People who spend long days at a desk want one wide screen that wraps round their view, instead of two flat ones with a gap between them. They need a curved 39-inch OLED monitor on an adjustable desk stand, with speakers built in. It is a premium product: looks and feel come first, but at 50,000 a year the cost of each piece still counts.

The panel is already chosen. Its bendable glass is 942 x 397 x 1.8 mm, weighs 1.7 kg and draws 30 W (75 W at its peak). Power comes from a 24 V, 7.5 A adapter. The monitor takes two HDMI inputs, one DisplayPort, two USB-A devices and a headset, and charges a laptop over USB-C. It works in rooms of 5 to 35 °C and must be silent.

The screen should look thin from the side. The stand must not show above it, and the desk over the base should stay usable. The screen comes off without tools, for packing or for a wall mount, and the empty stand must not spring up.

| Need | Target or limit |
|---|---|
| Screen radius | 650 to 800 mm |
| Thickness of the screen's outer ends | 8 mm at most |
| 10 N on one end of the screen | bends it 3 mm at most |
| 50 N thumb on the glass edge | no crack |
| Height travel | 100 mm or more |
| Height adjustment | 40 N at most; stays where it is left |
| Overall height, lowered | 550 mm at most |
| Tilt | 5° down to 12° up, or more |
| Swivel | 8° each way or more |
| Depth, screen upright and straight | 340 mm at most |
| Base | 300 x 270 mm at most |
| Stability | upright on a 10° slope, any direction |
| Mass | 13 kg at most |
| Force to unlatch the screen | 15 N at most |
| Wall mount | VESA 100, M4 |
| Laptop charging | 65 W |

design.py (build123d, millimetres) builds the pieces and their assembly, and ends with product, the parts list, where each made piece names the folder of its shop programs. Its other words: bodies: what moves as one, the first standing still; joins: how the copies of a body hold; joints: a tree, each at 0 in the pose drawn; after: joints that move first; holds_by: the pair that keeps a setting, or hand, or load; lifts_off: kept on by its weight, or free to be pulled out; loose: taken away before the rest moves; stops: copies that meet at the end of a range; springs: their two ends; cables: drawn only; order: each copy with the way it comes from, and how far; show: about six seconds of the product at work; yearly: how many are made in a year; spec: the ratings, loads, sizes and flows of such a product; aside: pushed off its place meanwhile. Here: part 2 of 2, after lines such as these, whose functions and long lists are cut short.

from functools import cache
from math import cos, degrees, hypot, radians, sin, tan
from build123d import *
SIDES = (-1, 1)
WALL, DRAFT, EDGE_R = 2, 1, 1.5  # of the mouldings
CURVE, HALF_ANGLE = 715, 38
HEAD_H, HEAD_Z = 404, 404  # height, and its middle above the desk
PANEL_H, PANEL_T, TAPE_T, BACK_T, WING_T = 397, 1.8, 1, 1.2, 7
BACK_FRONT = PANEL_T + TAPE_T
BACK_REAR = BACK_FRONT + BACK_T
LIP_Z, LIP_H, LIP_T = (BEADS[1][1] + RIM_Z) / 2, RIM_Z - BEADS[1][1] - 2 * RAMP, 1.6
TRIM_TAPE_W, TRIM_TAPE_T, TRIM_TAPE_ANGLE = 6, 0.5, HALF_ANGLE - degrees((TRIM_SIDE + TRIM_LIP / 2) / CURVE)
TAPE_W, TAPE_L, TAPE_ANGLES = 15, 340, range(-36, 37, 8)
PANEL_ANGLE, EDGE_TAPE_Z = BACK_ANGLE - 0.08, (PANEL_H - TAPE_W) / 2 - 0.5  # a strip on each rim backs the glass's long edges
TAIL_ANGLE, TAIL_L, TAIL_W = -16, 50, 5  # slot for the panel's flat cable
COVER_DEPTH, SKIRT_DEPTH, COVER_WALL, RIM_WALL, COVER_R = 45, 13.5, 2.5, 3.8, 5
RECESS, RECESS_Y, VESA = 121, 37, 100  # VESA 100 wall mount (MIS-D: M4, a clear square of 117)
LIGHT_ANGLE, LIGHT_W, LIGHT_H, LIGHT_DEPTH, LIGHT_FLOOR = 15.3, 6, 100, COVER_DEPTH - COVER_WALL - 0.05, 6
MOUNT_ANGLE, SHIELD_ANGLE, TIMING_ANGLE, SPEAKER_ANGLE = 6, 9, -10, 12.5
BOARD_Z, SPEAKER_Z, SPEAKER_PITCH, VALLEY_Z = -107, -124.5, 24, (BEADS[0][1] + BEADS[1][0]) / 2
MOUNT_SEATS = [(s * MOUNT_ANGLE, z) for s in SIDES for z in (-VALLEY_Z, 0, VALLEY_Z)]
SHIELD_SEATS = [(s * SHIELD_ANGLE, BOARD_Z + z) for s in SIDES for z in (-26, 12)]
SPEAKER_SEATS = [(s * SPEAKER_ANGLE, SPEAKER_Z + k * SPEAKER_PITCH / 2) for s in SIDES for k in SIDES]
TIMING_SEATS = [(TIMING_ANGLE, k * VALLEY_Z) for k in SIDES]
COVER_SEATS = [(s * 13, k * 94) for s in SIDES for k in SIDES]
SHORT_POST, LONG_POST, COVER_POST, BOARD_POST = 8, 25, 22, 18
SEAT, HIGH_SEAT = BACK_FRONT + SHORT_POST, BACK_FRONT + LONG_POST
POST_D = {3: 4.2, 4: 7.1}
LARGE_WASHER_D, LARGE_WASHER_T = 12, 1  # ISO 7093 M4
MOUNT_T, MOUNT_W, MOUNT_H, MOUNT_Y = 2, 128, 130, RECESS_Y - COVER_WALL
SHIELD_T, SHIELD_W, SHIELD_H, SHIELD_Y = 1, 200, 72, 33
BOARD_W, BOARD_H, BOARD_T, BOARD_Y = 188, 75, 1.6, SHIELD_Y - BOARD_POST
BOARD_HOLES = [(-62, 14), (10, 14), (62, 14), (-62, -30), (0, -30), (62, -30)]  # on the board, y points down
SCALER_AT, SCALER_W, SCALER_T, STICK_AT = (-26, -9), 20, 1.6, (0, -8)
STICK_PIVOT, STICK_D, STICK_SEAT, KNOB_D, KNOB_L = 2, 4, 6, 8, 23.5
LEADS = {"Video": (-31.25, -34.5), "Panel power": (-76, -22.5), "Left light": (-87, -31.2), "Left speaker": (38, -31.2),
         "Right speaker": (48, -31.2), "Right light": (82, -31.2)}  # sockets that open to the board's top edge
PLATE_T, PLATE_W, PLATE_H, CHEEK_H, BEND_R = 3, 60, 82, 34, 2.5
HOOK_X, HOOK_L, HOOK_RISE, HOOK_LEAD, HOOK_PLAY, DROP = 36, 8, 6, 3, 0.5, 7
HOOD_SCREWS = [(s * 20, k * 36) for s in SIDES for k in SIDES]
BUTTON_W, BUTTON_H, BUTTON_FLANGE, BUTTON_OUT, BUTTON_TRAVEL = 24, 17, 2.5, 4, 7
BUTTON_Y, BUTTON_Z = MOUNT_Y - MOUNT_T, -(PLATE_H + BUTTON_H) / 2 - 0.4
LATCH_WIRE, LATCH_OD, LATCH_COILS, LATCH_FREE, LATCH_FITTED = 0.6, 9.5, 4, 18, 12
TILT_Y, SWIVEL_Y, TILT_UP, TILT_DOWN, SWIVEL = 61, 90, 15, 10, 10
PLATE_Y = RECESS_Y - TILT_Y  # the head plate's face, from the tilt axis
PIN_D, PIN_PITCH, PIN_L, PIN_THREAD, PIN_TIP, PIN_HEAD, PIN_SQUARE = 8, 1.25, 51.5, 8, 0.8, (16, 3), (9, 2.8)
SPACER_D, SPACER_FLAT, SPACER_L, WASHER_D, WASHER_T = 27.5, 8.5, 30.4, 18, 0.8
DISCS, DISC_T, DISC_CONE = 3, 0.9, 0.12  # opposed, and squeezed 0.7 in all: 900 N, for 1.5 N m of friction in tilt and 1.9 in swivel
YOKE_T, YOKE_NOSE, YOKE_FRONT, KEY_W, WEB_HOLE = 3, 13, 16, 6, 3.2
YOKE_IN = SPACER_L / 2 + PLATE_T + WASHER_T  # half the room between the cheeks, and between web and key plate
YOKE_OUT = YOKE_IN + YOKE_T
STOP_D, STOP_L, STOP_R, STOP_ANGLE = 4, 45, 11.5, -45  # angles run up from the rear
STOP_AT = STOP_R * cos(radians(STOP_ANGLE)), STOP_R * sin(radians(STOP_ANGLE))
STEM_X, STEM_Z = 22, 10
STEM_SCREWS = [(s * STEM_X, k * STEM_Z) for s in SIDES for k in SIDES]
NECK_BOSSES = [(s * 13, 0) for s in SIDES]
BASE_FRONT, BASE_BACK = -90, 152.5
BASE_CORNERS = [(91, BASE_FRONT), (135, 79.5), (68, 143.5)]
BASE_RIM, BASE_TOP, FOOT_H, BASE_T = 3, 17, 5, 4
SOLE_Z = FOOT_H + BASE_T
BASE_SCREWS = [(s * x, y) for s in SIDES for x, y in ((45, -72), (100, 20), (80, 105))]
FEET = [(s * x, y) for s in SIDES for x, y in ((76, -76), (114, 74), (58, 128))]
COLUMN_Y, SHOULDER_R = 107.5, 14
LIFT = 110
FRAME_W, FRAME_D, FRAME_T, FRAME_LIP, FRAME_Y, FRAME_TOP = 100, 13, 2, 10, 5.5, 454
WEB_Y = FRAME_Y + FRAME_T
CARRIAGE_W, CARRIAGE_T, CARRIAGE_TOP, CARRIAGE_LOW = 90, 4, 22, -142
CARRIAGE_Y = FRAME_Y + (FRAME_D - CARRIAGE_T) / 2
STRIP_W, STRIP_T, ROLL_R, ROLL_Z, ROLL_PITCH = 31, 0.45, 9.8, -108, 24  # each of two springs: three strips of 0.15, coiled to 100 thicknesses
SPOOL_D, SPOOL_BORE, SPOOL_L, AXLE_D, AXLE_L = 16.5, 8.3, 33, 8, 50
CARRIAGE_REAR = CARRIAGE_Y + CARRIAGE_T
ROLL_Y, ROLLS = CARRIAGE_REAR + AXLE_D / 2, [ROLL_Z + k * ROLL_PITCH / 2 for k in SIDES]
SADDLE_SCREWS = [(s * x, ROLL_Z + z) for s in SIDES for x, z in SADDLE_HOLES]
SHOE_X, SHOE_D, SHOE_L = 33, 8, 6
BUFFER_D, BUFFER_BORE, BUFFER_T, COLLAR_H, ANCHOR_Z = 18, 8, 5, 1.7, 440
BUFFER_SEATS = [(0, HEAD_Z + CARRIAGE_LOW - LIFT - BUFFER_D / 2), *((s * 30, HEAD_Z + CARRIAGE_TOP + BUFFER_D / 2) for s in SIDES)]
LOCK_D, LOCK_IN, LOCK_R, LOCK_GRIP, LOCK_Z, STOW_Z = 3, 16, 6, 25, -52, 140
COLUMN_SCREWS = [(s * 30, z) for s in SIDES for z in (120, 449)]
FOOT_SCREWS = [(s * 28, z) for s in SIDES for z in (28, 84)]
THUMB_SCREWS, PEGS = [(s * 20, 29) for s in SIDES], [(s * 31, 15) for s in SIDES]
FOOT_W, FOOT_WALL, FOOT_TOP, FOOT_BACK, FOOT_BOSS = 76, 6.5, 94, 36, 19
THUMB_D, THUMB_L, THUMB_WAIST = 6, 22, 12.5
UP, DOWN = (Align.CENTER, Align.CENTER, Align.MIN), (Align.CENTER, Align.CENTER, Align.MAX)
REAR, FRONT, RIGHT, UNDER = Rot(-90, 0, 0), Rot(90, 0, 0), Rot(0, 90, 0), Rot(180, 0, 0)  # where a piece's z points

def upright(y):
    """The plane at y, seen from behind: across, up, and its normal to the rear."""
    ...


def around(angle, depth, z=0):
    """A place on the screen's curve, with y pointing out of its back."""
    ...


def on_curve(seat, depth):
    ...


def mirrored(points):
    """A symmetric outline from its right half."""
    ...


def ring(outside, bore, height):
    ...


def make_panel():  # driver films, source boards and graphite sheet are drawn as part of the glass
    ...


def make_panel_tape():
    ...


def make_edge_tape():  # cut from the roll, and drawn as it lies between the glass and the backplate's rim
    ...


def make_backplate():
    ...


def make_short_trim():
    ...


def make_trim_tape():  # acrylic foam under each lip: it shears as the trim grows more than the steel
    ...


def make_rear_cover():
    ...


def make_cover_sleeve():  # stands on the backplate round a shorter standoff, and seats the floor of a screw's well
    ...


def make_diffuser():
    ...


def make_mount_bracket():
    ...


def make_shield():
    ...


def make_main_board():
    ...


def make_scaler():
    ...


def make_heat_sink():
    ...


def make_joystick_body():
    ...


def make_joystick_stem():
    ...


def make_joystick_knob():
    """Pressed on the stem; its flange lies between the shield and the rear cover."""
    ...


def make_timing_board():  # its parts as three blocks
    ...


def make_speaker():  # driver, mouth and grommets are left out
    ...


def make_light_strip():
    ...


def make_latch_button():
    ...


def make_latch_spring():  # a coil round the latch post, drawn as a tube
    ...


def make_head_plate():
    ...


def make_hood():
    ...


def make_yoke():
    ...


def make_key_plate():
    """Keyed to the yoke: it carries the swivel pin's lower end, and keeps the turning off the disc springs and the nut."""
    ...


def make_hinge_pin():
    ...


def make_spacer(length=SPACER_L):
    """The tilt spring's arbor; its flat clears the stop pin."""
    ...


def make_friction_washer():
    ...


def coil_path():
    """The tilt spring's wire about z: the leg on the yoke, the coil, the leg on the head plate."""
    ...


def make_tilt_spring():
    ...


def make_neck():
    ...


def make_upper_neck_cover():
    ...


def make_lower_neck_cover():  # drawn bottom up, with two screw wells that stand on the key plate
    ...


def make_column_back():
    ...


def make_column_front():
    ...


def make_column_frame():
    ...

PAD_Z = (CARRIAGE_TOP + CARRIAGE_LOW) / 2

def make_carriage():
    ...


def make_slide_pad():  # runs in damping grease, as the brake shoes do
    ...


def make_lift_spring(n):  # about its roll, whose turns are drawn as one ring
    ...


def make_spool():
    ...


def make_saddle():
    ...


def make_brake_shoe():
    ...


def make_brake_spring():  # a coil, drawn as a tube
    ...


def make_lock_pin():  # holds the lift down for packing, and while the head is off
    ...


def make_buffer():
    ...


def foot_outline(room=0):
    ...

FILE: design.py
def foot_casting():
    with BuildPart() as part:
        with BuildSketch(Plane.XY.offset(SOLE_Z)):
            Polygon(*mirrored([(FOOT_W / 2, 0), *foot_outline()[1:3]]), align=None)
        extrude(amount=5, taper=2)
        with BuildSketch(Plane.XY.offset(SOLE_Z)), Locations((0, WEB_Y)):
            Rectangle(FOOT_W - 5, 2 * (FOOT_WALL + 0.5))
        extrude(amount=FOOT_TOP - SOLE_Z, taper=DRAFT)
        with BuildPart(mode=Mode.PRIVATE) as gussets:
            with BuildSketch(Plane.XY.offset(SOLE_Z)), Locations([(s * 8, WEB_Y) for s in SIDES]):
                Rectangle(4.5, FOOT_BACK - WEB_Y - 2, align=(Align.CENTER, Align.MIN))
            extrude(amount=FOOT_TOP - SOLE_Z - 5, taper=DRAFT)
            split(bisect_by=Plane((0, FOOT_BACK, SOLE_Z + FOOT_BOSS), z_dir=(0, -7, -2)))
        add(gussets)
        fillet(part.edges().filter_by(lambda edge: edge.is_interior), 0.8)
        split(bisect_by=upright(WEB_Y))
        with Locations((0, 0, SOLE_Z)):
            with Locations(THUMB_SCREWS):
                Cone(6.4, 6, FOOT_BOSS, align=UP)
                Cone(2.5, 1.7, FOOT_BOSS, align=UP, mode=Mode.SUBTRACT)
                Cone(3.55, 3.25, THUMB_WAIST - BASE_T, align=UP, mode=Mode.SUBTRACT)  # takes the loose screw's end
            with Locations(PEGS):
                Cone(2.3, 2.5, 3, align=DOWN)
    return part.part


def make_foot():
    with BuildPart() as part:
        add(foot_casting())
        with Locations(THUMB_SCREWS):
            Hole(THUMB_D / 2, SOLE_Z + FOOT_BOSS + 1)
        with Locations(upright(WEB_Y)), Locations(FOOT_SCREWS):
            Hole(2, FOOT_WALL + 1)
    return part.part

# ---- Base

def base_outline(inset=0):
    with BuildSketch() as sketch:
        with BuildLine():
            back = ThreePointArc(BASE_CORNERS[-1], (0, BASE_BACK), mirrored(BASE_CORNERS)[3])
            Polyline(back @ 1, *mirrored(BASE_CORNERS)[4:], *BASE_CORNERS)
        make_face()
        fillet(sketch.vertices(), 14)
        offset(amount=-inset)
    return sketch.sketch


def make_base_plate():
    with BuildPart() as part:
        with BuildSketch():
            add(base_outline(WALL + 1.5))
            with Locations(BASE_SCREWS):
                Circle(2, mode=Mode.SUBTRACT)
            with Locations((0, COLUMN_Y)):
                with Locations(PEGS):
                    Circle(2.65, mode=Mode.SUBTRACT)
                with Locations(THUMB_SCREWS):
                    Circle(THUMB_D / 2, mode=Mode.SUBTRACT)  # tapped, to keep the screws captive
        extrude(amount=BASE_T)
    return part.part


@cache
def base_body(inset):
    with BuildPart() as part:
        with BuildSketch(Plane.XY.offset(BASE_RIM)):
            add(base_outline(inset))
        extrude(amount=BASE_TOP - BASE_RIM - inset, taper=2)
        fillet(part.edges().group_by(Axis.Z)[-1], 1)
    return part.part


def make_base_shell():
    under = BASE_TOP - WALL
    with BuildPart() as part:
        add(base_body(0))
        add(base_body(WALL), mode=Mode.SUBTRACT)
        with BuildSketch(Plane.XY.offset(under)):  # ribs and bosses that stand on the plate
            with Locations((0, 25)), GridLocations(0, 60, 1, 3):
                Rectangle(170, 1.2)
        extrude(amount=SOLE_Z - under, taper=0.6)
        with Locations((0, 0, SOLE_Z)), Locations(BASE_SCREWS):
            Cone(3, 3.1, under - SOLE_Z, align=UP)
            Cone(1.2, 1.1, under - SOLE_Z + 0.5, align=UP, mode=Mode.SUBTRACT)
        with BuildSketch(Plane.XY.offset(under)), Locations((0, COLUMN_Y)):  # hole for the column's frame and foot
            Polygon(*foot_outline(1), align=None)
            with Locations((0, FRAME_Y + FRAME_D / 2)):
                Rectangle(FRAME_W + 1, FRAME_D + 1)
        extrude(amount=WALL, mode=Mode.SUBTRACT)
    return part.part


# ---- Standard parts

@cache
def make_screw(d, length):
    """Pan head with a cross recess: ISO 7045, or a tapping screw."""
    head_d, head_h = {2.9: (5.5, 2.4), 3: (5.6, 2.4), 3.5: (6.6, 2.9), 4: (8, 3.1)}[d]
    with BuildPart() as part:
        Cylinder(head_d / 2, head_h, align=UP)
        fillet(part.edges().sort_by(Axis.Z)[-1], head_h / 2)
        Cylinder(d / 2, length, align=DOWN)
        with Locations((0, 0, head_h)), PolarLocations(0, 2, angular_range=180):
            Box(d, d / 5, head_h, mode=Mode.SUBTRACT)
    return part.part


def make_thumb_screw():  # its folding ring is drawn folded, as part of the head
    with BuildPart() as part:
        Cylinder(7, 4, align=UP)
        with Locations((0, 0, 4)):
            Box(1.5, 14, 2.4, mode=Mode.SUBTRACT)
        with BuildLine(Plane.XY.offset(1.6)):
            FilletPolyline((6, 0), (11, 0), (11, 14), (-11, 14), (-11, 0), (-6, 0), radius=3)
        with BuildSketch(Plane((6, 0, 1.6), z_dir=(1, 0, 0))):
            Circle(1)
        sweep()
        Cylinder(2.25, THUMB_WAIST, align=DOWN)
        with Locations((0, 0, -THUMB_WAIST)):
            Cylinder(THUMB_D / 2, THUMB_L - THUMB_WAIST, align=DOWN)
    return part.part


@cache
def make_standoff(d, length):
    return ring(POST_D[d], d, length)


def make_clinch_nut():
    with BuildPart() as part:
        Cylinder(3.95, 2, align=UP)
        Cylinder(2.7, 0.9, align=DOWN)
        Hole(2)
    return part.part


def make_large_washer():
    return ring(LARGE_WASHER_D, 4.3, LARGE_WASHER_T)


def make_locknut():
    with BuildPart() as part:
        with BuildSketch():
            RegularPolygon(6.5, 6, major_radius=False)
        extrude(amount=4)
        Hole(PIN_D / 2)
    return part.part


def make_disc_spring():  # as squeezed by the locknut, which sets the hinge's friction
    with BuildPart() as part:
        with BuildSketch(Plane.XZ):
            Polygon((8, 0), (8, DISC_T), (4.1, DISC_T + DISC_CONE), (4.1, DISC_CONE), align=None)
        revolve(axis=Axis.Z)
    return part.part


def make_stop_pin():  # its grooves, which grip one cheek of the yoke, are left out
    return Cylinder(STOP_D / 2, STOP_L)


def make_axle():
    with BuildPart() as part:
        Cylinder(AXLE_D / 2, AXLE_L, align=UP)
        chamfer(part.edges().filter_by(GeomType.CIRCLE), 0.8)
    return part.part


def make_rubber_foot():
    return Cone(8.4, 10, FOOT_H, align=DOWN)


HEAD, TILT, NECK, COLUMN = Pos(0, 0, HEAD_Z), Pos(0, TILT_Y, HEAD_Z), Pos(0, SWIVEL_Y, HEAD_Z), Pos(0, COLUMN_Y, 0)
BOARD = HEAD * Pos(0, BOARD_Y, BOARD_Z) * REAR  # on its parts' side
SLIDER = COLUMN * Pos(0, 0, HEAD_Z)
HINGES = (TILT * RIGHT * Pos(0, 0, -YOKE_OUT), NECK * UNDER * Pos(0, 0, -YOKE_OUT))  # under each pin's head, z to its tip
GRIP, DISC_H = 2 * YOKE_OUT, DISC_T + DISC_CONE
BUFFERS = [COLUMN * Pos(x, WEB_Y, z) * REAR for x, z in BUFFER_SEATS]
AXLES = [SLIDER * Pos(0, ROLL_Y, z) for z in ROLLS]
BRAKES = [SLIDER * Pos(s * SHOE_X, WEB_Y, ROLL_Z) * REAR for s in SIDES]
COIL = TILT * Plane.YZ.location
TURNED = Rot(0, 180, 0)

if __name__ == "__main__":
    tape, short_trim, diffuser, strip, speaker = make_panel_tape(), make_short_trim(), make_diffuser(), make_light_strip(), make_speaker()
    nut, pin, washer, disc, locknut = make_clinch_nut(), make_hinge_pin(), make_friction_washer(), make_disc_spring(), make_locknut()
    pad, buffer, thumb_screw, rubber_foot = make_slide_pad(), make_buffer(), make_thumb_screw(), make_rubber_foot()
    saddle, spool, axle, shoe, brake_spring = make_saddle(), make_spool(), make_axle(), make_brake_shoe(), make_brake_spring()
    edge_tape, trim_tape, sleeve, large_washer = make_edge_tape(), make_trim_tape(), make_cover_sleeve(), make_large_washer()
    ends = (HEAD * TURNED, HEAD)
    assembly = Compound(children=[
        HEAD * make_panel(),  # OLED panel-1
        *[HEAD * on_curve((a, 0), PANEL_T - 0.02) * tape for a in TAPE_ANGLES],  # Panel tape
        *[HEAD * Pos(0, 0, k * EDGE_TAPE_Z) * edge_tape for k in SIDES],  # Edge tape
        HEAD * make_backplate(),  # Backplate-1
        *[end * around(HALF_ANGLE, 0) * short_trim for end in ends],  # Short trim

        *[end * on_curve((TRIM_TAPE_ANGLE, k * LIP_Z), BACK_REAR) * trim_tape for end in ends for k in SIDES],  # Trim tape
        *[HEAD * on_curve(seat, BACK_FRONT) * make_standoff(4, SHORT_POST) for seat in MOUNT_SEATS + SPEAKER_SEATS],  # Large standoff
        *[HEAD * on_curve(seat, BACK_FRONT) * make_standoff(3, SHORT_POST) for seat in SHIELD_SEATS + TIMING_SEATS],  # Small standoff
        *[HEAD * on_curve(seat, BACK_FRONT) * make_standoff(4, COVER_POST) for seat in COVER_SEATS],  # Cover standoff
        *[HEAD * on_curve(seat, BACK_REAR) * sleeve for seat in COVER_SEATS],  # Cover sleeve
        HEAD * on_curve((0, BUTTON_Z), BACK_FRONT) * make_standoff(4, LONG_POST),  # Latch post-1
        HEAD * make_mount_bracket(),  # Mount bracket-1
        *[HEAD * Pos(s * VESA / 2, MOUNT_Y - MOUNT_T, k * VESA / 2) * FRONT * nut for s in SIDES for k in SIDES],  # Clinch nut
        *[HEAD * on_curve(seat, SEAT + MOUNT_T) * make_screw(4, 8) for seat in MOUNT_SEATS],  # Mount screw
        HEAD * Pos(0, 0, BOARD_Z) * make_shield(),  # Shield-1
        *[HEAD * on_curve(seat, SEAT + SHIELD_T) * make_screw(3, 6) for seat in SHIELD_SEATS],  # Shield screw
        *[BOARD * Pos(x, y, BOARD_POST) * UNDER * make_standoff(3, BOARD_POST) for x, y in BOARD_HOLES],  # Board standoff
        BOARD * Pos(0, 0, -BOARD_T) * make_main_board(),  # Main board-1
        *[BOARD * Pos(x, y, -BOARD_T) * UNDER * make_screw(3, 6) for x, y in BOARD_HOLES],  # Board screw
        BOARD * Pos(SCALER_AT) * make_scaler(),  # Scaler-1
        BOARD * Pos(*SCALER_AT, SCALER_T) * FRONT * make_heat_sink(),  # Heat sink-1
        BOARD * Pos(STICK_AT) * make_joystick_body(),  # Joystick body-1
        BOARD * Pos(STICK_AT) * make_joystick_stem(),  # Joystick stem-1
        BOARD * Pos(*STICK_AT, STICK_SEAT) * make_joystick_knob(),  # Joystick knob-1
        HEAD * on_curve((TIMING_ANGLE, 0), SEAT) * make_timing_board(),  # Timing board-1
        *[HEAD * on_curve(seat, SEAT + BOARD_T) * make_screw(3, 6) for seat in TIMING_SEATS],  # Timing screw
        *[HEAD * on_curve((s * SPEAKER_ANGLE, SPEAKER_Z), SEAT) * speaker for s in SIDES],  # Speaker
        *[HEAD * on_curve(seat, SEAT + WALL) * make_screw(4, 8) for seat in SPEAKER_SEATS],  # Speaker screw
        HEAD * on_curve((0, BUTTON_Z), BACK_REAR) * make_latch_spring(),  # Latch spring-1
        HEAD * Pos(0, BUTTON_Y, BUTTON_Z) * REAR * make_latch_button(),  # Latch button-1
        HEAD * make_rear_cover(),  # Rear cover-1
        *[end * around(LIGHT_ANGLE, LIGHT_DEPTH) * diffuser for end in ends],  # Diffuser
        *[end * on_curve((LIGHT_ANGLE, 0), LIGHT_DEPTH - LIGHT_FLOOR) * strip for end in ends],  # LED strip
        *[HEAD * on_curve(seat, HIGH_SEAT + COVER_WALL) * large_washer for seat in COVER_SEATS],  # Cover washer
        *[HEAD * on_curve(seat, HIGH_SEAT + COVER_WALL + LARGE_WASHER_T) * make_screw(4, 12) for seat in COVER_SEATS],  # Cover screw
        TILT * make_head_plate(),  # Head plate-1
        TILT * make_hood(),  # Hood-1
        *[TILT * Pos(x, PLATE_Y + PLATE_T + WALL, z) * REAR * make_screw(3, 5) for x, z in HOOD_SCREWS],  # Hood screw
        COIL * Pos(0, 0, -SPACER_L / 2) * Rot(0, 0, STOP_ANGLE + (TILT_UP - TILT_DOWN) / 2) * make_spacer(),  # Spacer-1
        COIL * make_tilt_spring(),  # Tilt spring-1
        TILT * make_yoke(),  # Yoke-1
        *[hinge * UNDER * pin for hinge in HINGES],  # Hinge pin
        *[hinge * Pos(0, 0, z) * washer for hinge in HINGES for z in (YOKE_T, GRIP - YOKE_T - WASHER_T)],  # Friction washer
        NECK * Pos(0, 0, -YOKE_OUT) * make_key_plate(),  # Key plate-1
        *[hinge * Pos(0, 0, GRIP + (n + n % 2) * DISC_H) * Rot(180 * n, 0, 0) * disc for hinge in HINGES for n in range(DISCS)],  # Disc spring
        *[hinge * Pos(0, 0, GRIP + DISCS * DISC_H) * locknut for hinge in HINGES],  # Locknut
        COIL * Pos(STOP_AT) * make_stop_pin(),  # Stop pin-1
        NECK * make_upper_neck_cover(),  # Upper neck cover-1
        NECK * TURNED * make_lower_neck_cover(),  # Lower neck cover-1
        *[NECK * Pos(x, y, YOKE_IN) * UNDER * make_screw(2.9, 9.5) for x, y in NECK_BOSSES],  # Neck cover screw
        *[NECK * Pos(x, y, -YOKE_OUT - WALL) * UNDER * make_screw(3, 5) for x, y in NECK_BOSSES],  # Key plate screw
        NECK * make_neck(),  # Neck-1
        *[SLIDER * Pos(x, CARRIAGE_REAR, z) * REAR * make_screw(4, 12) for x, z in STEM_SCREWS],  # Neck screw
        SLIDER * Pos(0, CARRIAGE_REAR, 0) * FRONT * make_carriage(),  # Carriage-1
        *[SLIDER * Pos(0, CARRIAGE_Y + CARRIAGE_T / 2, PAD_Z) * Rot(0, 0, a) * Pos(CARRIAGE_W / 2, 0, 0) * pad for a in (180, 0)],  # Slide pad
        *[SLIDER * Pos(0, CARRIAGE_REAR, ROLL_Z) * REAR * Rot(0, 0, a) * saddle for a in (180, 0)],  # Saddle
        *[SLIDER * Pos(x, CARRIAGE_REAR + WALL, z) * REAR * make_screw(4, 6) for x, z in SADDLE_SCREWS],  # Saddle screw
        *[place * RIGHT * Pos(0, 0, -AXLE_L / 2) * axle for place in AXLES],  # Axle
        *[place * RIGHT * Pos(0, 0, -SPOOL_L / 2) * spool for place in AXLES],  # Spool
        AXLES[0] * make_lift_spring(0),  # Lift spring-1
        AXLES[1] * make_lift_spring(1),  # Upper lift spring-1
        COLUMN * Pos(0, WEB_Y + 2 * STRIP_T, ANCHOR_Z) * REAR * make_screw(4, 5),  # Anchor screw-1
        *[place * shoe for place in BRAKES],  # Brake shoe
        *[place * Pos(0, 0, SHOE_L) * brake_spring for place in BRAKES],  # Brake spring
        COLUMN * Pos(STEM_X, 0, STOW_Z) * make_lock_pin(),  # Lock pin-1
        *[seat * ring(BUFFER_BORE, 4.3, BUFFER_T) for seat in BUFFERS],  # Buffer sleeve
        *[seat * buffer for seat in BUFFERS],  # Buffer
        *[seat * Pos(0, 0, BUFFER_T) * large_washer for seat in BUFFERS],  # Buffer washer
        *[seat * Pos(0, 0, BUFFER_T + LARGE_WASHER_T) * make_screw(4, 10) for seat in BUFFERS],  # Buffer screw
        COLUMN * make_column_frame(),  # Column frame-1
        COLUMN * make_column_front(),  # Column front-1
        COLUMN * make_column_back(),  # Column back-1
        *[COLUMN * Pos(x, FRAME_Y - WALL, z) * FRONT * make_screw(3.5, 13) for x, z in COLUMN_SCREWS],  # Column screw
        COLUMN * make_foot(),  # Column foot-1
        *[COLUMN * Pos(x, FRAME_Y, z) * FRONT * make_screw(4, 8) for x, z in FOOT_SCREWS],  # Foot screw
        Pos(0, 0, FOOT_H) * make_base_plate(),  # Base plate-1
        make_base_shell(),  # Base shell-1
        *[Pos(x, y, FOOT_H) * UNDER * make_screw(3, 10) for x, y in BASE_SCREWS],  # Base screw
        *[COLUMN * Pos(x, y, FOOT_H) * UNDER * thumb_screw for x, y in THUMB_SCREWS],  # Thumb screw
        *[Pos(x, y, FOOT_H) * rubber_foot for x, y in FEET],  # Rubber foot
    ])


GREY, BLACK, ZINC = "#44424a plastic", "black plastic", "zinc steel"
MADE = {
    "Panel tape": ("foam", "black foam"), "Trim tape": ("foam", "black foam"), "Backplate": ("steel DC01", "#44424a paint"),
    "Short trim": ("PC-ABS", GREY), "Rear cover": ("PC-ABS", GREY), "Diffuser": ("PC", "white plastic"),
    "Mount bracket": ("galvanised steel DX51D", ZINC), "Shield": ("galvanised steel DX51D", ZINC), "Main board": ("FR4", "green"),
    "Heat sink": ("aluminium 6063-T6", "aluminium"), "Joystick knob": ("PC-ABS", BLACK), "Latch button": ("acetal (POM)", BLACK),
    "Latch spring": ("spring steel", "steel"), "Head plate": ("structural steel S355", ZINC), "Hood": ("ABS", GREY),
    "Spacer": ("sintered steel", "steel"), "Tilt spring": ("spring steel", "blackened steel"), "Yoke": ("structural steel S355", ZINC),
    "Hinge pin": ("bolt steel 23MnB4", ZINC), "Friction washer": ("phosphor bronze", "bronze"), "Upper neck cover": ("ABS", GREY),
    "Lower neck cover": ("ABS", GREY), "Neck": ("aluminium A380", "#44424a paint"), "Carriage": ("mild steel S235", ZINC),
    "Slide pad": ("acetal (POM)", "white plastic"), "Saddle": ("acetal (POM)", "white plastic"), "Buffer": ("rubber NR", "black rubber"),
    "Column frame": ("galvanised steel DX51D", ZINC), "Column front": ("ABS", GREY), "Column back": ("ABS", GREY),
    "Column foot": ("aluminium A380", "aluminium"), "Base plate": ("mild steel S235", ZINC), "Base shell": ("ABS", GREY),
    "Key plate": ("structural steel S355", ZINC), "Spool": ("acetal (POM)", "white plastic"), "Brake shoe": ("acetal (POM)", "white plastic"),
    "Brake spring": ("spring steel", "steel"), "Lock pin": ("stainless steel 304", "stainless steel"), "Cover sleeve": ("aluminium 6063-T6", "aluminium"),
}
STANDARD = {  # the locknuts and the speaker, neck, anchor and buffer screws have a locking patch, which is left out
    "Large standoff": "STANDOFF M4x8", "Small standoff": "STANDOFF M3x8", "Cover standoff": "STANDOFF M4x22", "Latch post": "STANDOFF M4x25",
    "Board standoff": "STANDOFF M3x18", "Clinch nut": "CLINCH M4", "Mount screw": "ISO7045 M4x8", "Shield screw": "ISO7045 M3x6",
    "Board screw": "ISO7045 M3x6", "Timing screw": "ISO7045 M3x6", "Speaker screw": "ISO7045 M4x8", "Cover screw": "ISO7045 M4x12",
    "Hood screw": "ISO7045 M3x5", "Locknut": "ISO4035 M8", "Neck cover screw": "TAPPING 2.9x9.5", "Neck screw": "ISO7045 M4x12",
    "Saddle screw": "ISO7045 M4x6", "Axle": "ISO2338 8x50", "Anchor screw": "ISO7045 M4x5", "Buffer screw": "ISO7045 M4x10", "Column screw": "TAPPING 3.5x13",
    "Foot screw": "ISO7045 M4x8", "Base screw": "TAPPING 3x10", "Rubber foot": "FOOT 20x5", "Key plate screw": "ISO7045 M3x5",
}
JOYSTICK = "five-way navigation switch 10 x 10, 12 V 50 mA"
pieces = {
    **{name: {"folder": name.lower().replace(" ", "_"), "material": material, "finish": finish} for name, (material, finish) in MADE.items()},
    **{name: {"bought": size} for name, size in STANDARD.items()},
    "OLED panel": {"bought": "curved OLED display panel, 39 inch, 3440 x 1440, 24 V 30 W, 75 W at its peak", "material": "glass", "finish": "black glass", "grams": 1700},
    "Edge tape": {"bought": "double-sided foam tape 15 x 4, firm PE of 200 kg/m3, modulus 5 MPa, 945 long", "material": "foam", "finish": "black foam", "grams": 13},
    "Timing board": {"bought": "timing board supplied with the OLED panel", "material": "FR4", "finish": "green plastic", "grams": 35},
    "Scaler": {"bought": "display scaler chip, LQFP-144, 3.3 V 2.5 W", "material": "epoxy", "finish": BLACK, "grams": 1.4},
    "Joystick body": {"bought": JOYSTICK, "material": "PBT-GF30", "finish": BLACK, "grams": 0.6},
    "Joystick stem": {"bought": JOYSTICK, "material": "acetal (POM)", "finish": BLACK, "grams": 0.2},
    "Speaker": {"bought": "boxed loudspeaker 60 x 40 x 18 on grommets, 8 ohm, 7 W", "material": "ABS", "finish": BLACK, "grams": 55},
    "LED strip": {"bought": "self-adhesive LED strip 8 x 100, 24 V 1 W", "material": "polyimide", "finish": "white plastic", "grams": 2},
    **{name: {"bought": f"laminated constant-force spring, three strips 31 x 0.15, {length} long, roll 20, 40 N", "material": "stainless spring steel 301",
              "finish": "stainless steel", "grams": round(length * 0.11), "flexible": True} for name, length in (("Lift spring", 355), ("Upper lift spring", 330))},
    "Stop pin": {"bought": "grooved pin ISO 8745 4 x 45, half-length taper grooves", "material": "mild steel S235", "finish": ZINC, "grams": 4.4},
    "Buffer sleeve": {"bought": "aluminium round spacer M4 x 5, plain, outside 8", "material": "aluminium", "finish": "plain aluminium", "grams": 0.48},
    **{name: {"bought": "large or penny washer ISO7093 M4, 12 x 1, zinc steel", "material": "mild steel S235", "finish": ZINC, "grams": 0.77}
       for name in ("Buffer washer", "Cover washer")},
    "Disc spring": {"bought": "disc spring DIN 2093 A, 16 x 8.2 x 0.9, 1010 N", "material": "spring steel 51CrV4", "finish": "blackened steel", "grams": 1.05},
    "Thumb screw": {"bought": "captive thumb screw M6 x 22 with slot and folding ring, head 14 x 4", "material": "mild steel S235", "finish": ZINC, "grams": 10,
                    "threads": [{"male": True, "d": THUMB_D, "pitch": 1, "from": [0, 0, -THUMB_WAIST], "to": [0, 0, -THUMB_L]}]},
}
pieces["Hinge pin"]["threads"] = [{"male": True, "d": PIN_D, "pitch": PIN_PITCH, "from": [0, 0, PIN_THREAD - PIN_L], "to": [0, 0, -PIN_L]}]


def each(name, count):
    return [f"{name}-{n + 1}" for n in range(count)]


def one(*names):
    return [f"{name}-1" for name in names]


def at(place, *point):
    return list((place * Pos(*point)).position)


def put(copies, way, travel=30):
    return {"put": copies, "from": way, "travel": travel}


def radially(name, seats, way=1):
    """One step for each copy, square to the curve at its seat."""
    return [put([copy], [way * sin(radians(a)), way * cos(radians(a)), 0], 50) for copy, (a, _) in zip(each(name, len(seats)), seats)]


def cable(d, finish, *stations):
    return {"d": d, "finish": finish, "through": [["head", point, way] for point, way in stations]}


def behind(angle, z, depth, x=0):
    return at(HEAD * on_curve((angle, z), depth), x, 0, 0)


def lead(name, angle, z, depth, way, x=0):
    """Two wires from a socket on the main board, out past the shield's edge, to a place behind the backplate."""
    side = 1 if angle > 0 else -1
    return [cable(1.3, finish, (at(BOARD, LEADS[name][0] + n, LEADS[name][1], 3), Z), (at(HEAD, side * SHIELD_W / 2, BOARD_Y + 7 + n, BOARD_Z + SHIELD_H / 2 + 3), [side, 0, 0]),
                  (behind(angle, z, depth, x + n), way)) for n, finish in zip(SIDES, ("red plastic", BLACK))]


X, Y, Z, NOT_X, NOT_Y, NOT_Z = [1, 0, 0], [0, 1, 0], [0, 0, 1], [-1, 0, 0], [0, -1, 0], [0, 0, -1]
POSTS = {"Large standoff": MOUNT_SEATS + SPEAKER_SEATS, "Small standoff": SHIELD_SEATS + TIMING_SEATS, "Cover standoff": COVER_SEATS, "Latch post": [(0, BUTTON_Z)]}
posts = [copy for name, seats in POSTS.items() for copy in each(name, len(seats))]
tapes, tape_seats, side_seats = each("Panel tape", len(TAPE_ANGLES)) + each("Edge tape", 2), [(a, 0) for a in TAPE_ANGLES], lambda angle: [(s * angle, 0) for s in SIDES]
trim_tapes = {f"Short trim-{n + 1}": each("Trim tape", 4)[2 * n:2 * n + 2] for n in range(2)}

product = {
    "name": "Curved 39-inch OLED monitor with stand",
    "yearly": 50000,
    "pieces": pieces,
    "bodies": {
        "base": one("Base plate"),
        "carriage": one("Carriage", "Neck") + each("Saddle screw", 4) + each("Neck screw", 4)
        + [copy for name in ("Slide pad", "Saddle", "Axle", "Spool", "Brake shoe", "Brake spring") for copy in each(name, 2)],
        "yoke": one("Yoke", "Key plate", "Stop pin", "Upper neck cover", "Lower neck cover", "Tilt spring") + each("Disc spring", 2 * DISCS) + each("Friction washer", 4)
        + [copy for name in ("Neck cover screw", "Key plate screw", "Hinge pin", "Locknut") for copy in each(name, 2)],
        "cradle": one("Head plate", "Hood", "Spacer") + each("Hood screw", 4),
        "head": one("Backplate", "OLED panel", "Mount bracket", "Shield", "Main board", "Scaler", "Heat sink", "Joystick body", "Timing board", "Rear cover", "Latch spring")
        + tapes + posts + [copy for name in ("Short trim", "Timing screw", "Speaker", "LED strip", "Diffuser") for copy in each(name, 2)]
        + [copy for name in ("Trim tape", "Clinch nut", "Shield screw", "Speaker screw", "Cover sleeve", "Cover washer", "Cover screw") for copy in each(name, 4)]
        + [copy for name in ("Mount screw", "Board standoff", "Board screw") for copy in each(name, 6)],
        "button": one("Latch button"),
        "stick": one("Joystick stem", "Joystick knob"),
        "lock": one("Lock pin"),
    },
    "joins": [
        *[[copy, "Backplate-1", "press"] for copy in posts],  # standoffs and nuts are clinched: the sheet flows into a groove
        *[[copy, "Backplate-1", "glue"] for copy in tapes + each("Trim tape", 4)],  # tapes, strips and feet are self-adhesive
        *[[trim, copy, "glue"] for trim, pair in trim_tapes.items() for copy in pair],
        *[[*pair, "glue"] for pair in zip(each("LED strip", 2), each("Diffuser", 2))],
        *[["OLED panel-1", copy, "glue"] for copy in tapes],
        *[[copy, "Mount bracket-1", "press"] for copy in each("Clinch nut", 4)],
        *[[copy, "Shield-1", "press"] for copy in each("Board standoff", 6)],
        *[[copy, "Main board-1", "solder"] for copy in one("Scaler", "Joystick body")],
        *[[copy, "Rear cover-1", "glue"] for copy in each("Diffuser", 2)],
        *[[copy, "Base plate-1", "glue"] for copy in each("Rubber foot", len(FEET))],
        ["Heat sink-1", "Scaler-1", "glue"], ["Joystick knob-1", "Joystick stem-1", "press"], ["Stop pin-1", "Yoke-1", "press"],
    ],

    "joints": [
        # The lift springs carry the weight; the sprung brake shoes, and the pads that the overhanging head cocks in the rails, hold the height
        {"name": "lift", "type": "slide", "on": "base", "moves": "carriage", "at": at(SLIDER, 0, CARRIAGE_Y, PAD_Z), "axis": Z, "range": [-LIFT, 0], "holds_by": ["Brake shoe-1", "Column frame-1"]},
        {"name": "lock", "type": "slide", "on": "base", "moves": "lock", "at": at(COLUMN, STEM_X, FRAME_Y, STOW_Z), "axis": NOT_Y, "range": [0, LOCK_IN], "loose": True},
        {"name": "swivel", "type": "hinge", "on": "carriage", "moves": "yoke", "at": at(NECK, 0, 0, 0), "axis": Z, "range": [-SWIVEL, SWIVEL], "holds_by": ["Friction washer-3", "Neck-1"]},
        {"name": "tilt", "type": "hinge", "on": "yoke", "moves": "cradle", "at": at(TILT, 0, 0, 0), "axis": X, "range": [-TILT_UP, TILT_DOWN], "holds_by": ["Friction washer-2", "Head plate-1"]},
        # Weight and latch keep the head on its hooks; at the end of this lift it is drawn off forwards
        {"name": "unhook", "type": "slide", "on": "cradle", "moves": "head", "at": at(HEAD, 0, MOUNT_Y, 0), "axis": Z, "range": [0, DROP],
         "after": {"latch": -BUTTON_TRAVEL}, "lifts_off": True, "holds_by": "hand"},
        {"name": "latch", "type": "slide", "on": "head", "moves": "button", "at": at(HEAD, 0, MOUNT_Y, BUTTON_Z), "axis": Y, "range": [-BUTTON_TRAVEL, 0]},
        # The switch springs back to the middle, does not turn, and also has a push
        {"name": "joystick", "type": "ball", "on": "head", "moves": "stick", "at": at(BOARD, *STICK_AT, STICK_PIVOT), "axis": Y,
         "range": [-4, 4], "holds_by": ["Joystick stem-1", "Joystick body-1"]},
    ],
    "stops": [
        {"joint": "lift", "at": -LIFT, "between": ["Carriage-1", "Buffer-1"]}, {"joint": "lift", "at": 0, "between": ["Carriage-1", "Buffer-2"]},
        *[{"joint": "swivel", "at": end, "between": ["Yoke-1", "Neck-1"]} for end in (-SWIVEL, SWIVEL)],
        *[{"joint": "tilt", "at": end, "between": ["Head plate-1", "Stop pin-1"]} for end in (-TILT_UP, TILT_DOWN)],
        *[{"joint": "unhook", "at": end, "between": ["Mount bracket-1", "Head plate-1"]} for end in (0, DROP)],
        {"joint": "latch", "at": 0, "between": ["Latch button-1", "Mount bracket-1"]}, {"joint": "latch", "at": -BUTTON_TRAVEL, "between": ["Latch button-1", "Latch post-1"]},
    ],
    "springs": [
        *[{"copy": copy, "from": ["base", at(COLUMN, 0, WEB_Y + n * STRIP_T, ANCHOR_Z)], "to": ["carriage", at(AXLES[n], 0, 0, SPOOL_D / 2)]}
          for n, copy in enumerate(one("Lift spring", "Upper lift spring"))],
        {"copy": "Tilt spring-1", "from": ["yoke", at(COIL, coil_path() @ 0)], "to": ["cradle", at(COIL, coil_path() @ 1)]},
        {"copy": "Latch spring-1", "from": ["head", at(HEAD, 0, BACK_REAR, BUTTON_Z)], "to": ["button", at(HEAD, 0, BACK_REAR + LATCH_FITTED, BUTTON_Z)]},
    ],
    "cables": [  # the first two are flat cables, drawn round; plugs and the tape that holds the leads down are left out
        cable(3, "white plastic", (at(BOARD, *LEADS["Video"], 1.5), Z), (at(HEAD, -MOUNT_W / 2, BOARD_Y + 2, -MOUNT_H / 2 - 3), NOT_X), (behind(TIMING_ANGLE, -22, SEAT + 3, 18), Z)),
        cable(3, "white plastic", (behind(TIMING_ANGLE, 0, SEAT + 3, -21), NOT_X), (behind(TAIL_ANGLE, 0, PANEL_T), NOT_Y)),
        *lead("Panel power", TIMING_ANGLE, -22, SEAT + 3, Z, -18),
        *[wire for s, side in zip(SIDES, ("Left", "Right")) for wire in lead(f"{side} speaker", s * SPEAKER_ANGLE, SPEAKER_Z + 20, SEAT + 9, NOT_Z, -s * 20)
          + lead(f"{side} light", s * LIGHT_ANGLE, -LIGHT_H / 2, LIGHT_DEPTH - LIGHT_FLOOR + 0.8, Z)],
    ],
    "order": [
        put(one("Backplate"), Z),
        *[step for name, seats in POSTS.items() for step in radially(name, seats, -1)],
        *radially("Panel tape", tape_seats, -1), put(each("Edge tape", 2), NOT_Y), put(one("OLED panel"), NOT_Y, 200),
        *radially("Trim tape", sorted(2 * side_seats(TRIM_TAPE_ANGLE))), *radially("Short trim", side_seats(HALF_ANGLE)),
        {"group": "board", "steps": [put(one("Main board"), Y), put(one("Scaler"), Y), put(one("Heat sink"), Y), put(one("Joystick body", "Joystick stem"), Y)]},
        {"group": "shield", "steps": [put(one("Shield"), Y), put(each("Board standoff", 6), Y), put(["@board"], NOT_Y, 50), put(each("Board screw", 6), NOT_Y)]},
        put(["@shield"], Y, 50), *radially("Shield screw", SHIELD_SEATS),
        *radially("Timing board", TIMING_SEATS[:1]), *radially("Timing screw", TIMING_SEATS),
        *radially("Speaker", side_seats(SPEAKER_ANGLE)), *radially("Speaker screw", SPEAKER_SEATS),
        put(one("Latch spring"), Y, 50), put(one("Latch button"), Y),
        {"group": "mount", "steps": [put(one("Mount bracket"), Y), put(each("Clinch nut", 4), NOT_Y)]},
        put(["@mount"], Y, 50), *radially("Mount screw", MOUNT_SEATS),
        *[{"group": f"light {n}", "steps": [put([f"Diffuser-{n}"], Y), put([f"LED strip-{n}"], [s * cos(radians(LIGHT_ANGLE)), -sin(radians(LIGHT_ANGLE)), 0])]}
          for n, s in enumerate(SIDES, 1)],
        {"group": "cover", "steps": [put(one("Rear cover"), Y), put(["@light 1"], NOT_Y, 80), put(["@light 2"], NOT_Y, 80)]},
        put(one("Joystick knob"), Y), *radially("Cover sleeve", COVER_SEATS),
        put(["@cover"], Y, 100), put(each("Cover washer", 4), Y), *radially("Cover screw", COVER_SEATS),
        {"group": "neck", "steps": [
            put(one("Head plate"), Z),
            {"group": "coil", "steps": [put(one("Spacer"), X), put(one("Tilt spring"), X)]}, put(["@coil"], Y, 60),
            # The hinge is pinned with the plate swung up 85 degrees, where the spring is all but slack; then it is swung down and the stop pin driven in
            put(one("Yoke"), Y, 60), put(each("Friction washer", 2), NOT_Z, 50), put(["Hinge pin-1"], NOT_X, 60),
            *[put([disc], X) for disc in each("Disc spring", DISCS)], put(["Locknut-1"], X), put(one("Stop pin"), X, 50),
            put(one("Hood"), Y, 80), put(each("Hood screw", 4), Y),
            put(["Hinge pin-2"], Z, 70), put(one("Upper neck cover"), Z, 50), put(each("Neck cover screw", 2), NOT_Z, 70),
            *[put([copy], NOT_Z, 70) for copy in ("Friction washer-3", "Neck-1", "Friction washer-4", "Key plate-1", *each("Disc spring", 2 * DISCS)[DISCS:], "Locknut-2")],
            put(one("Lower neck cover"), NOT_Z, 70), put(each("Key plate screw", 2), NOT_Z)]},
        {"group": "base", "steps": [put(one("Base shell"), Z), put(one("Base plate"), NOT_Z), put(each("Base screw", 6), NOT_Z), put(each("Rubber foot", 6), NOT_Z)]},
        *[{"group": f"roll {n}", "steps": [put([f"Spool-{n}"], X), put([spring], X, 40)]} for n, spring in enumerate(one("Lift spring", "Upper lift spring"), 1)],
        {"group": "carriage", "steps": [
            put(one("Carriage"), Z), put(["@roll 2"], NOT_Y), put(["@roll 1"], NOT_Y), put(each("Axle", 2), X, 80), put(["Slide pad-1"], NOT_X), put(["Slide pad-2"], X),
            put(each("Saddle", 2), Y), put(each("Saddle screw", 4), Y), put(each("Brake spring", 2), NOT_Y), put(each("Brake shoe", 2), NOT_Y)]},
        {"group": "stand", "steps": [
            put(one("Column frame"), Z), put(one("Column foot"), Y), put(each("Foot screw", 4), NOT_Y),
            put(["@carriage"], Z, 200), put(one("Anchor screw"), Y), *[put(each(name, len(BUFFERS)), Y) for name in ("Buffer sleeve", "Buffer", "Buffer washer", "Buffer screw")],
            put(one("Column front"), NOT_Y), put(["@neck"], NOT_Y), put(each("Neck screw", 4), Y),
            put(one("Column back"), Y, 50), put(each("Column screw", 4), NOT_Y), put(one("Lock pin"), NOT_Y),
            put(["@base"], NOT_Z), put(each("Thumb screw", 2), NOT_Z)]},
        {"put": ["@stand"], "path": [[0, 0, -DROP], [0, 300, 0]], "aside": {"Latch button-1": [0, -BUTTON_OUT, 0]}},  # it is the head that is hooked on
    ],
    "show": [
        {"light": True, "seconds": 0.6}, {"move": {"lift": -LIFT}, "seconds": 1.3}, {"move": {"tilt": -TILT_UP}, "seconds": 0.8},
        {"move": {"tilt": TILT_DOWN}, "seconds": 0.9}, {"move": {"tilt": 0, "swivel": SWIVEL}, "seconds": 0.8},
        {"move": {"swivel": -SWIVEL}, "seconds": 0.9}, {"move": {"swivel": 0, "lift": 0}, "seconds": 1.2},
    ],
    # 38 W is its usual draw; with the panel at its peak, full sound and 65 W to a laptop it takes 175 W, from an adapter of 24 V and 7.5 A
    "spec": {"size": [888, None, 606], "grams": 11400, "volts": 24, "watts": 38, "mates": [["Mount bracket-1", "VESA 100"]]},
}
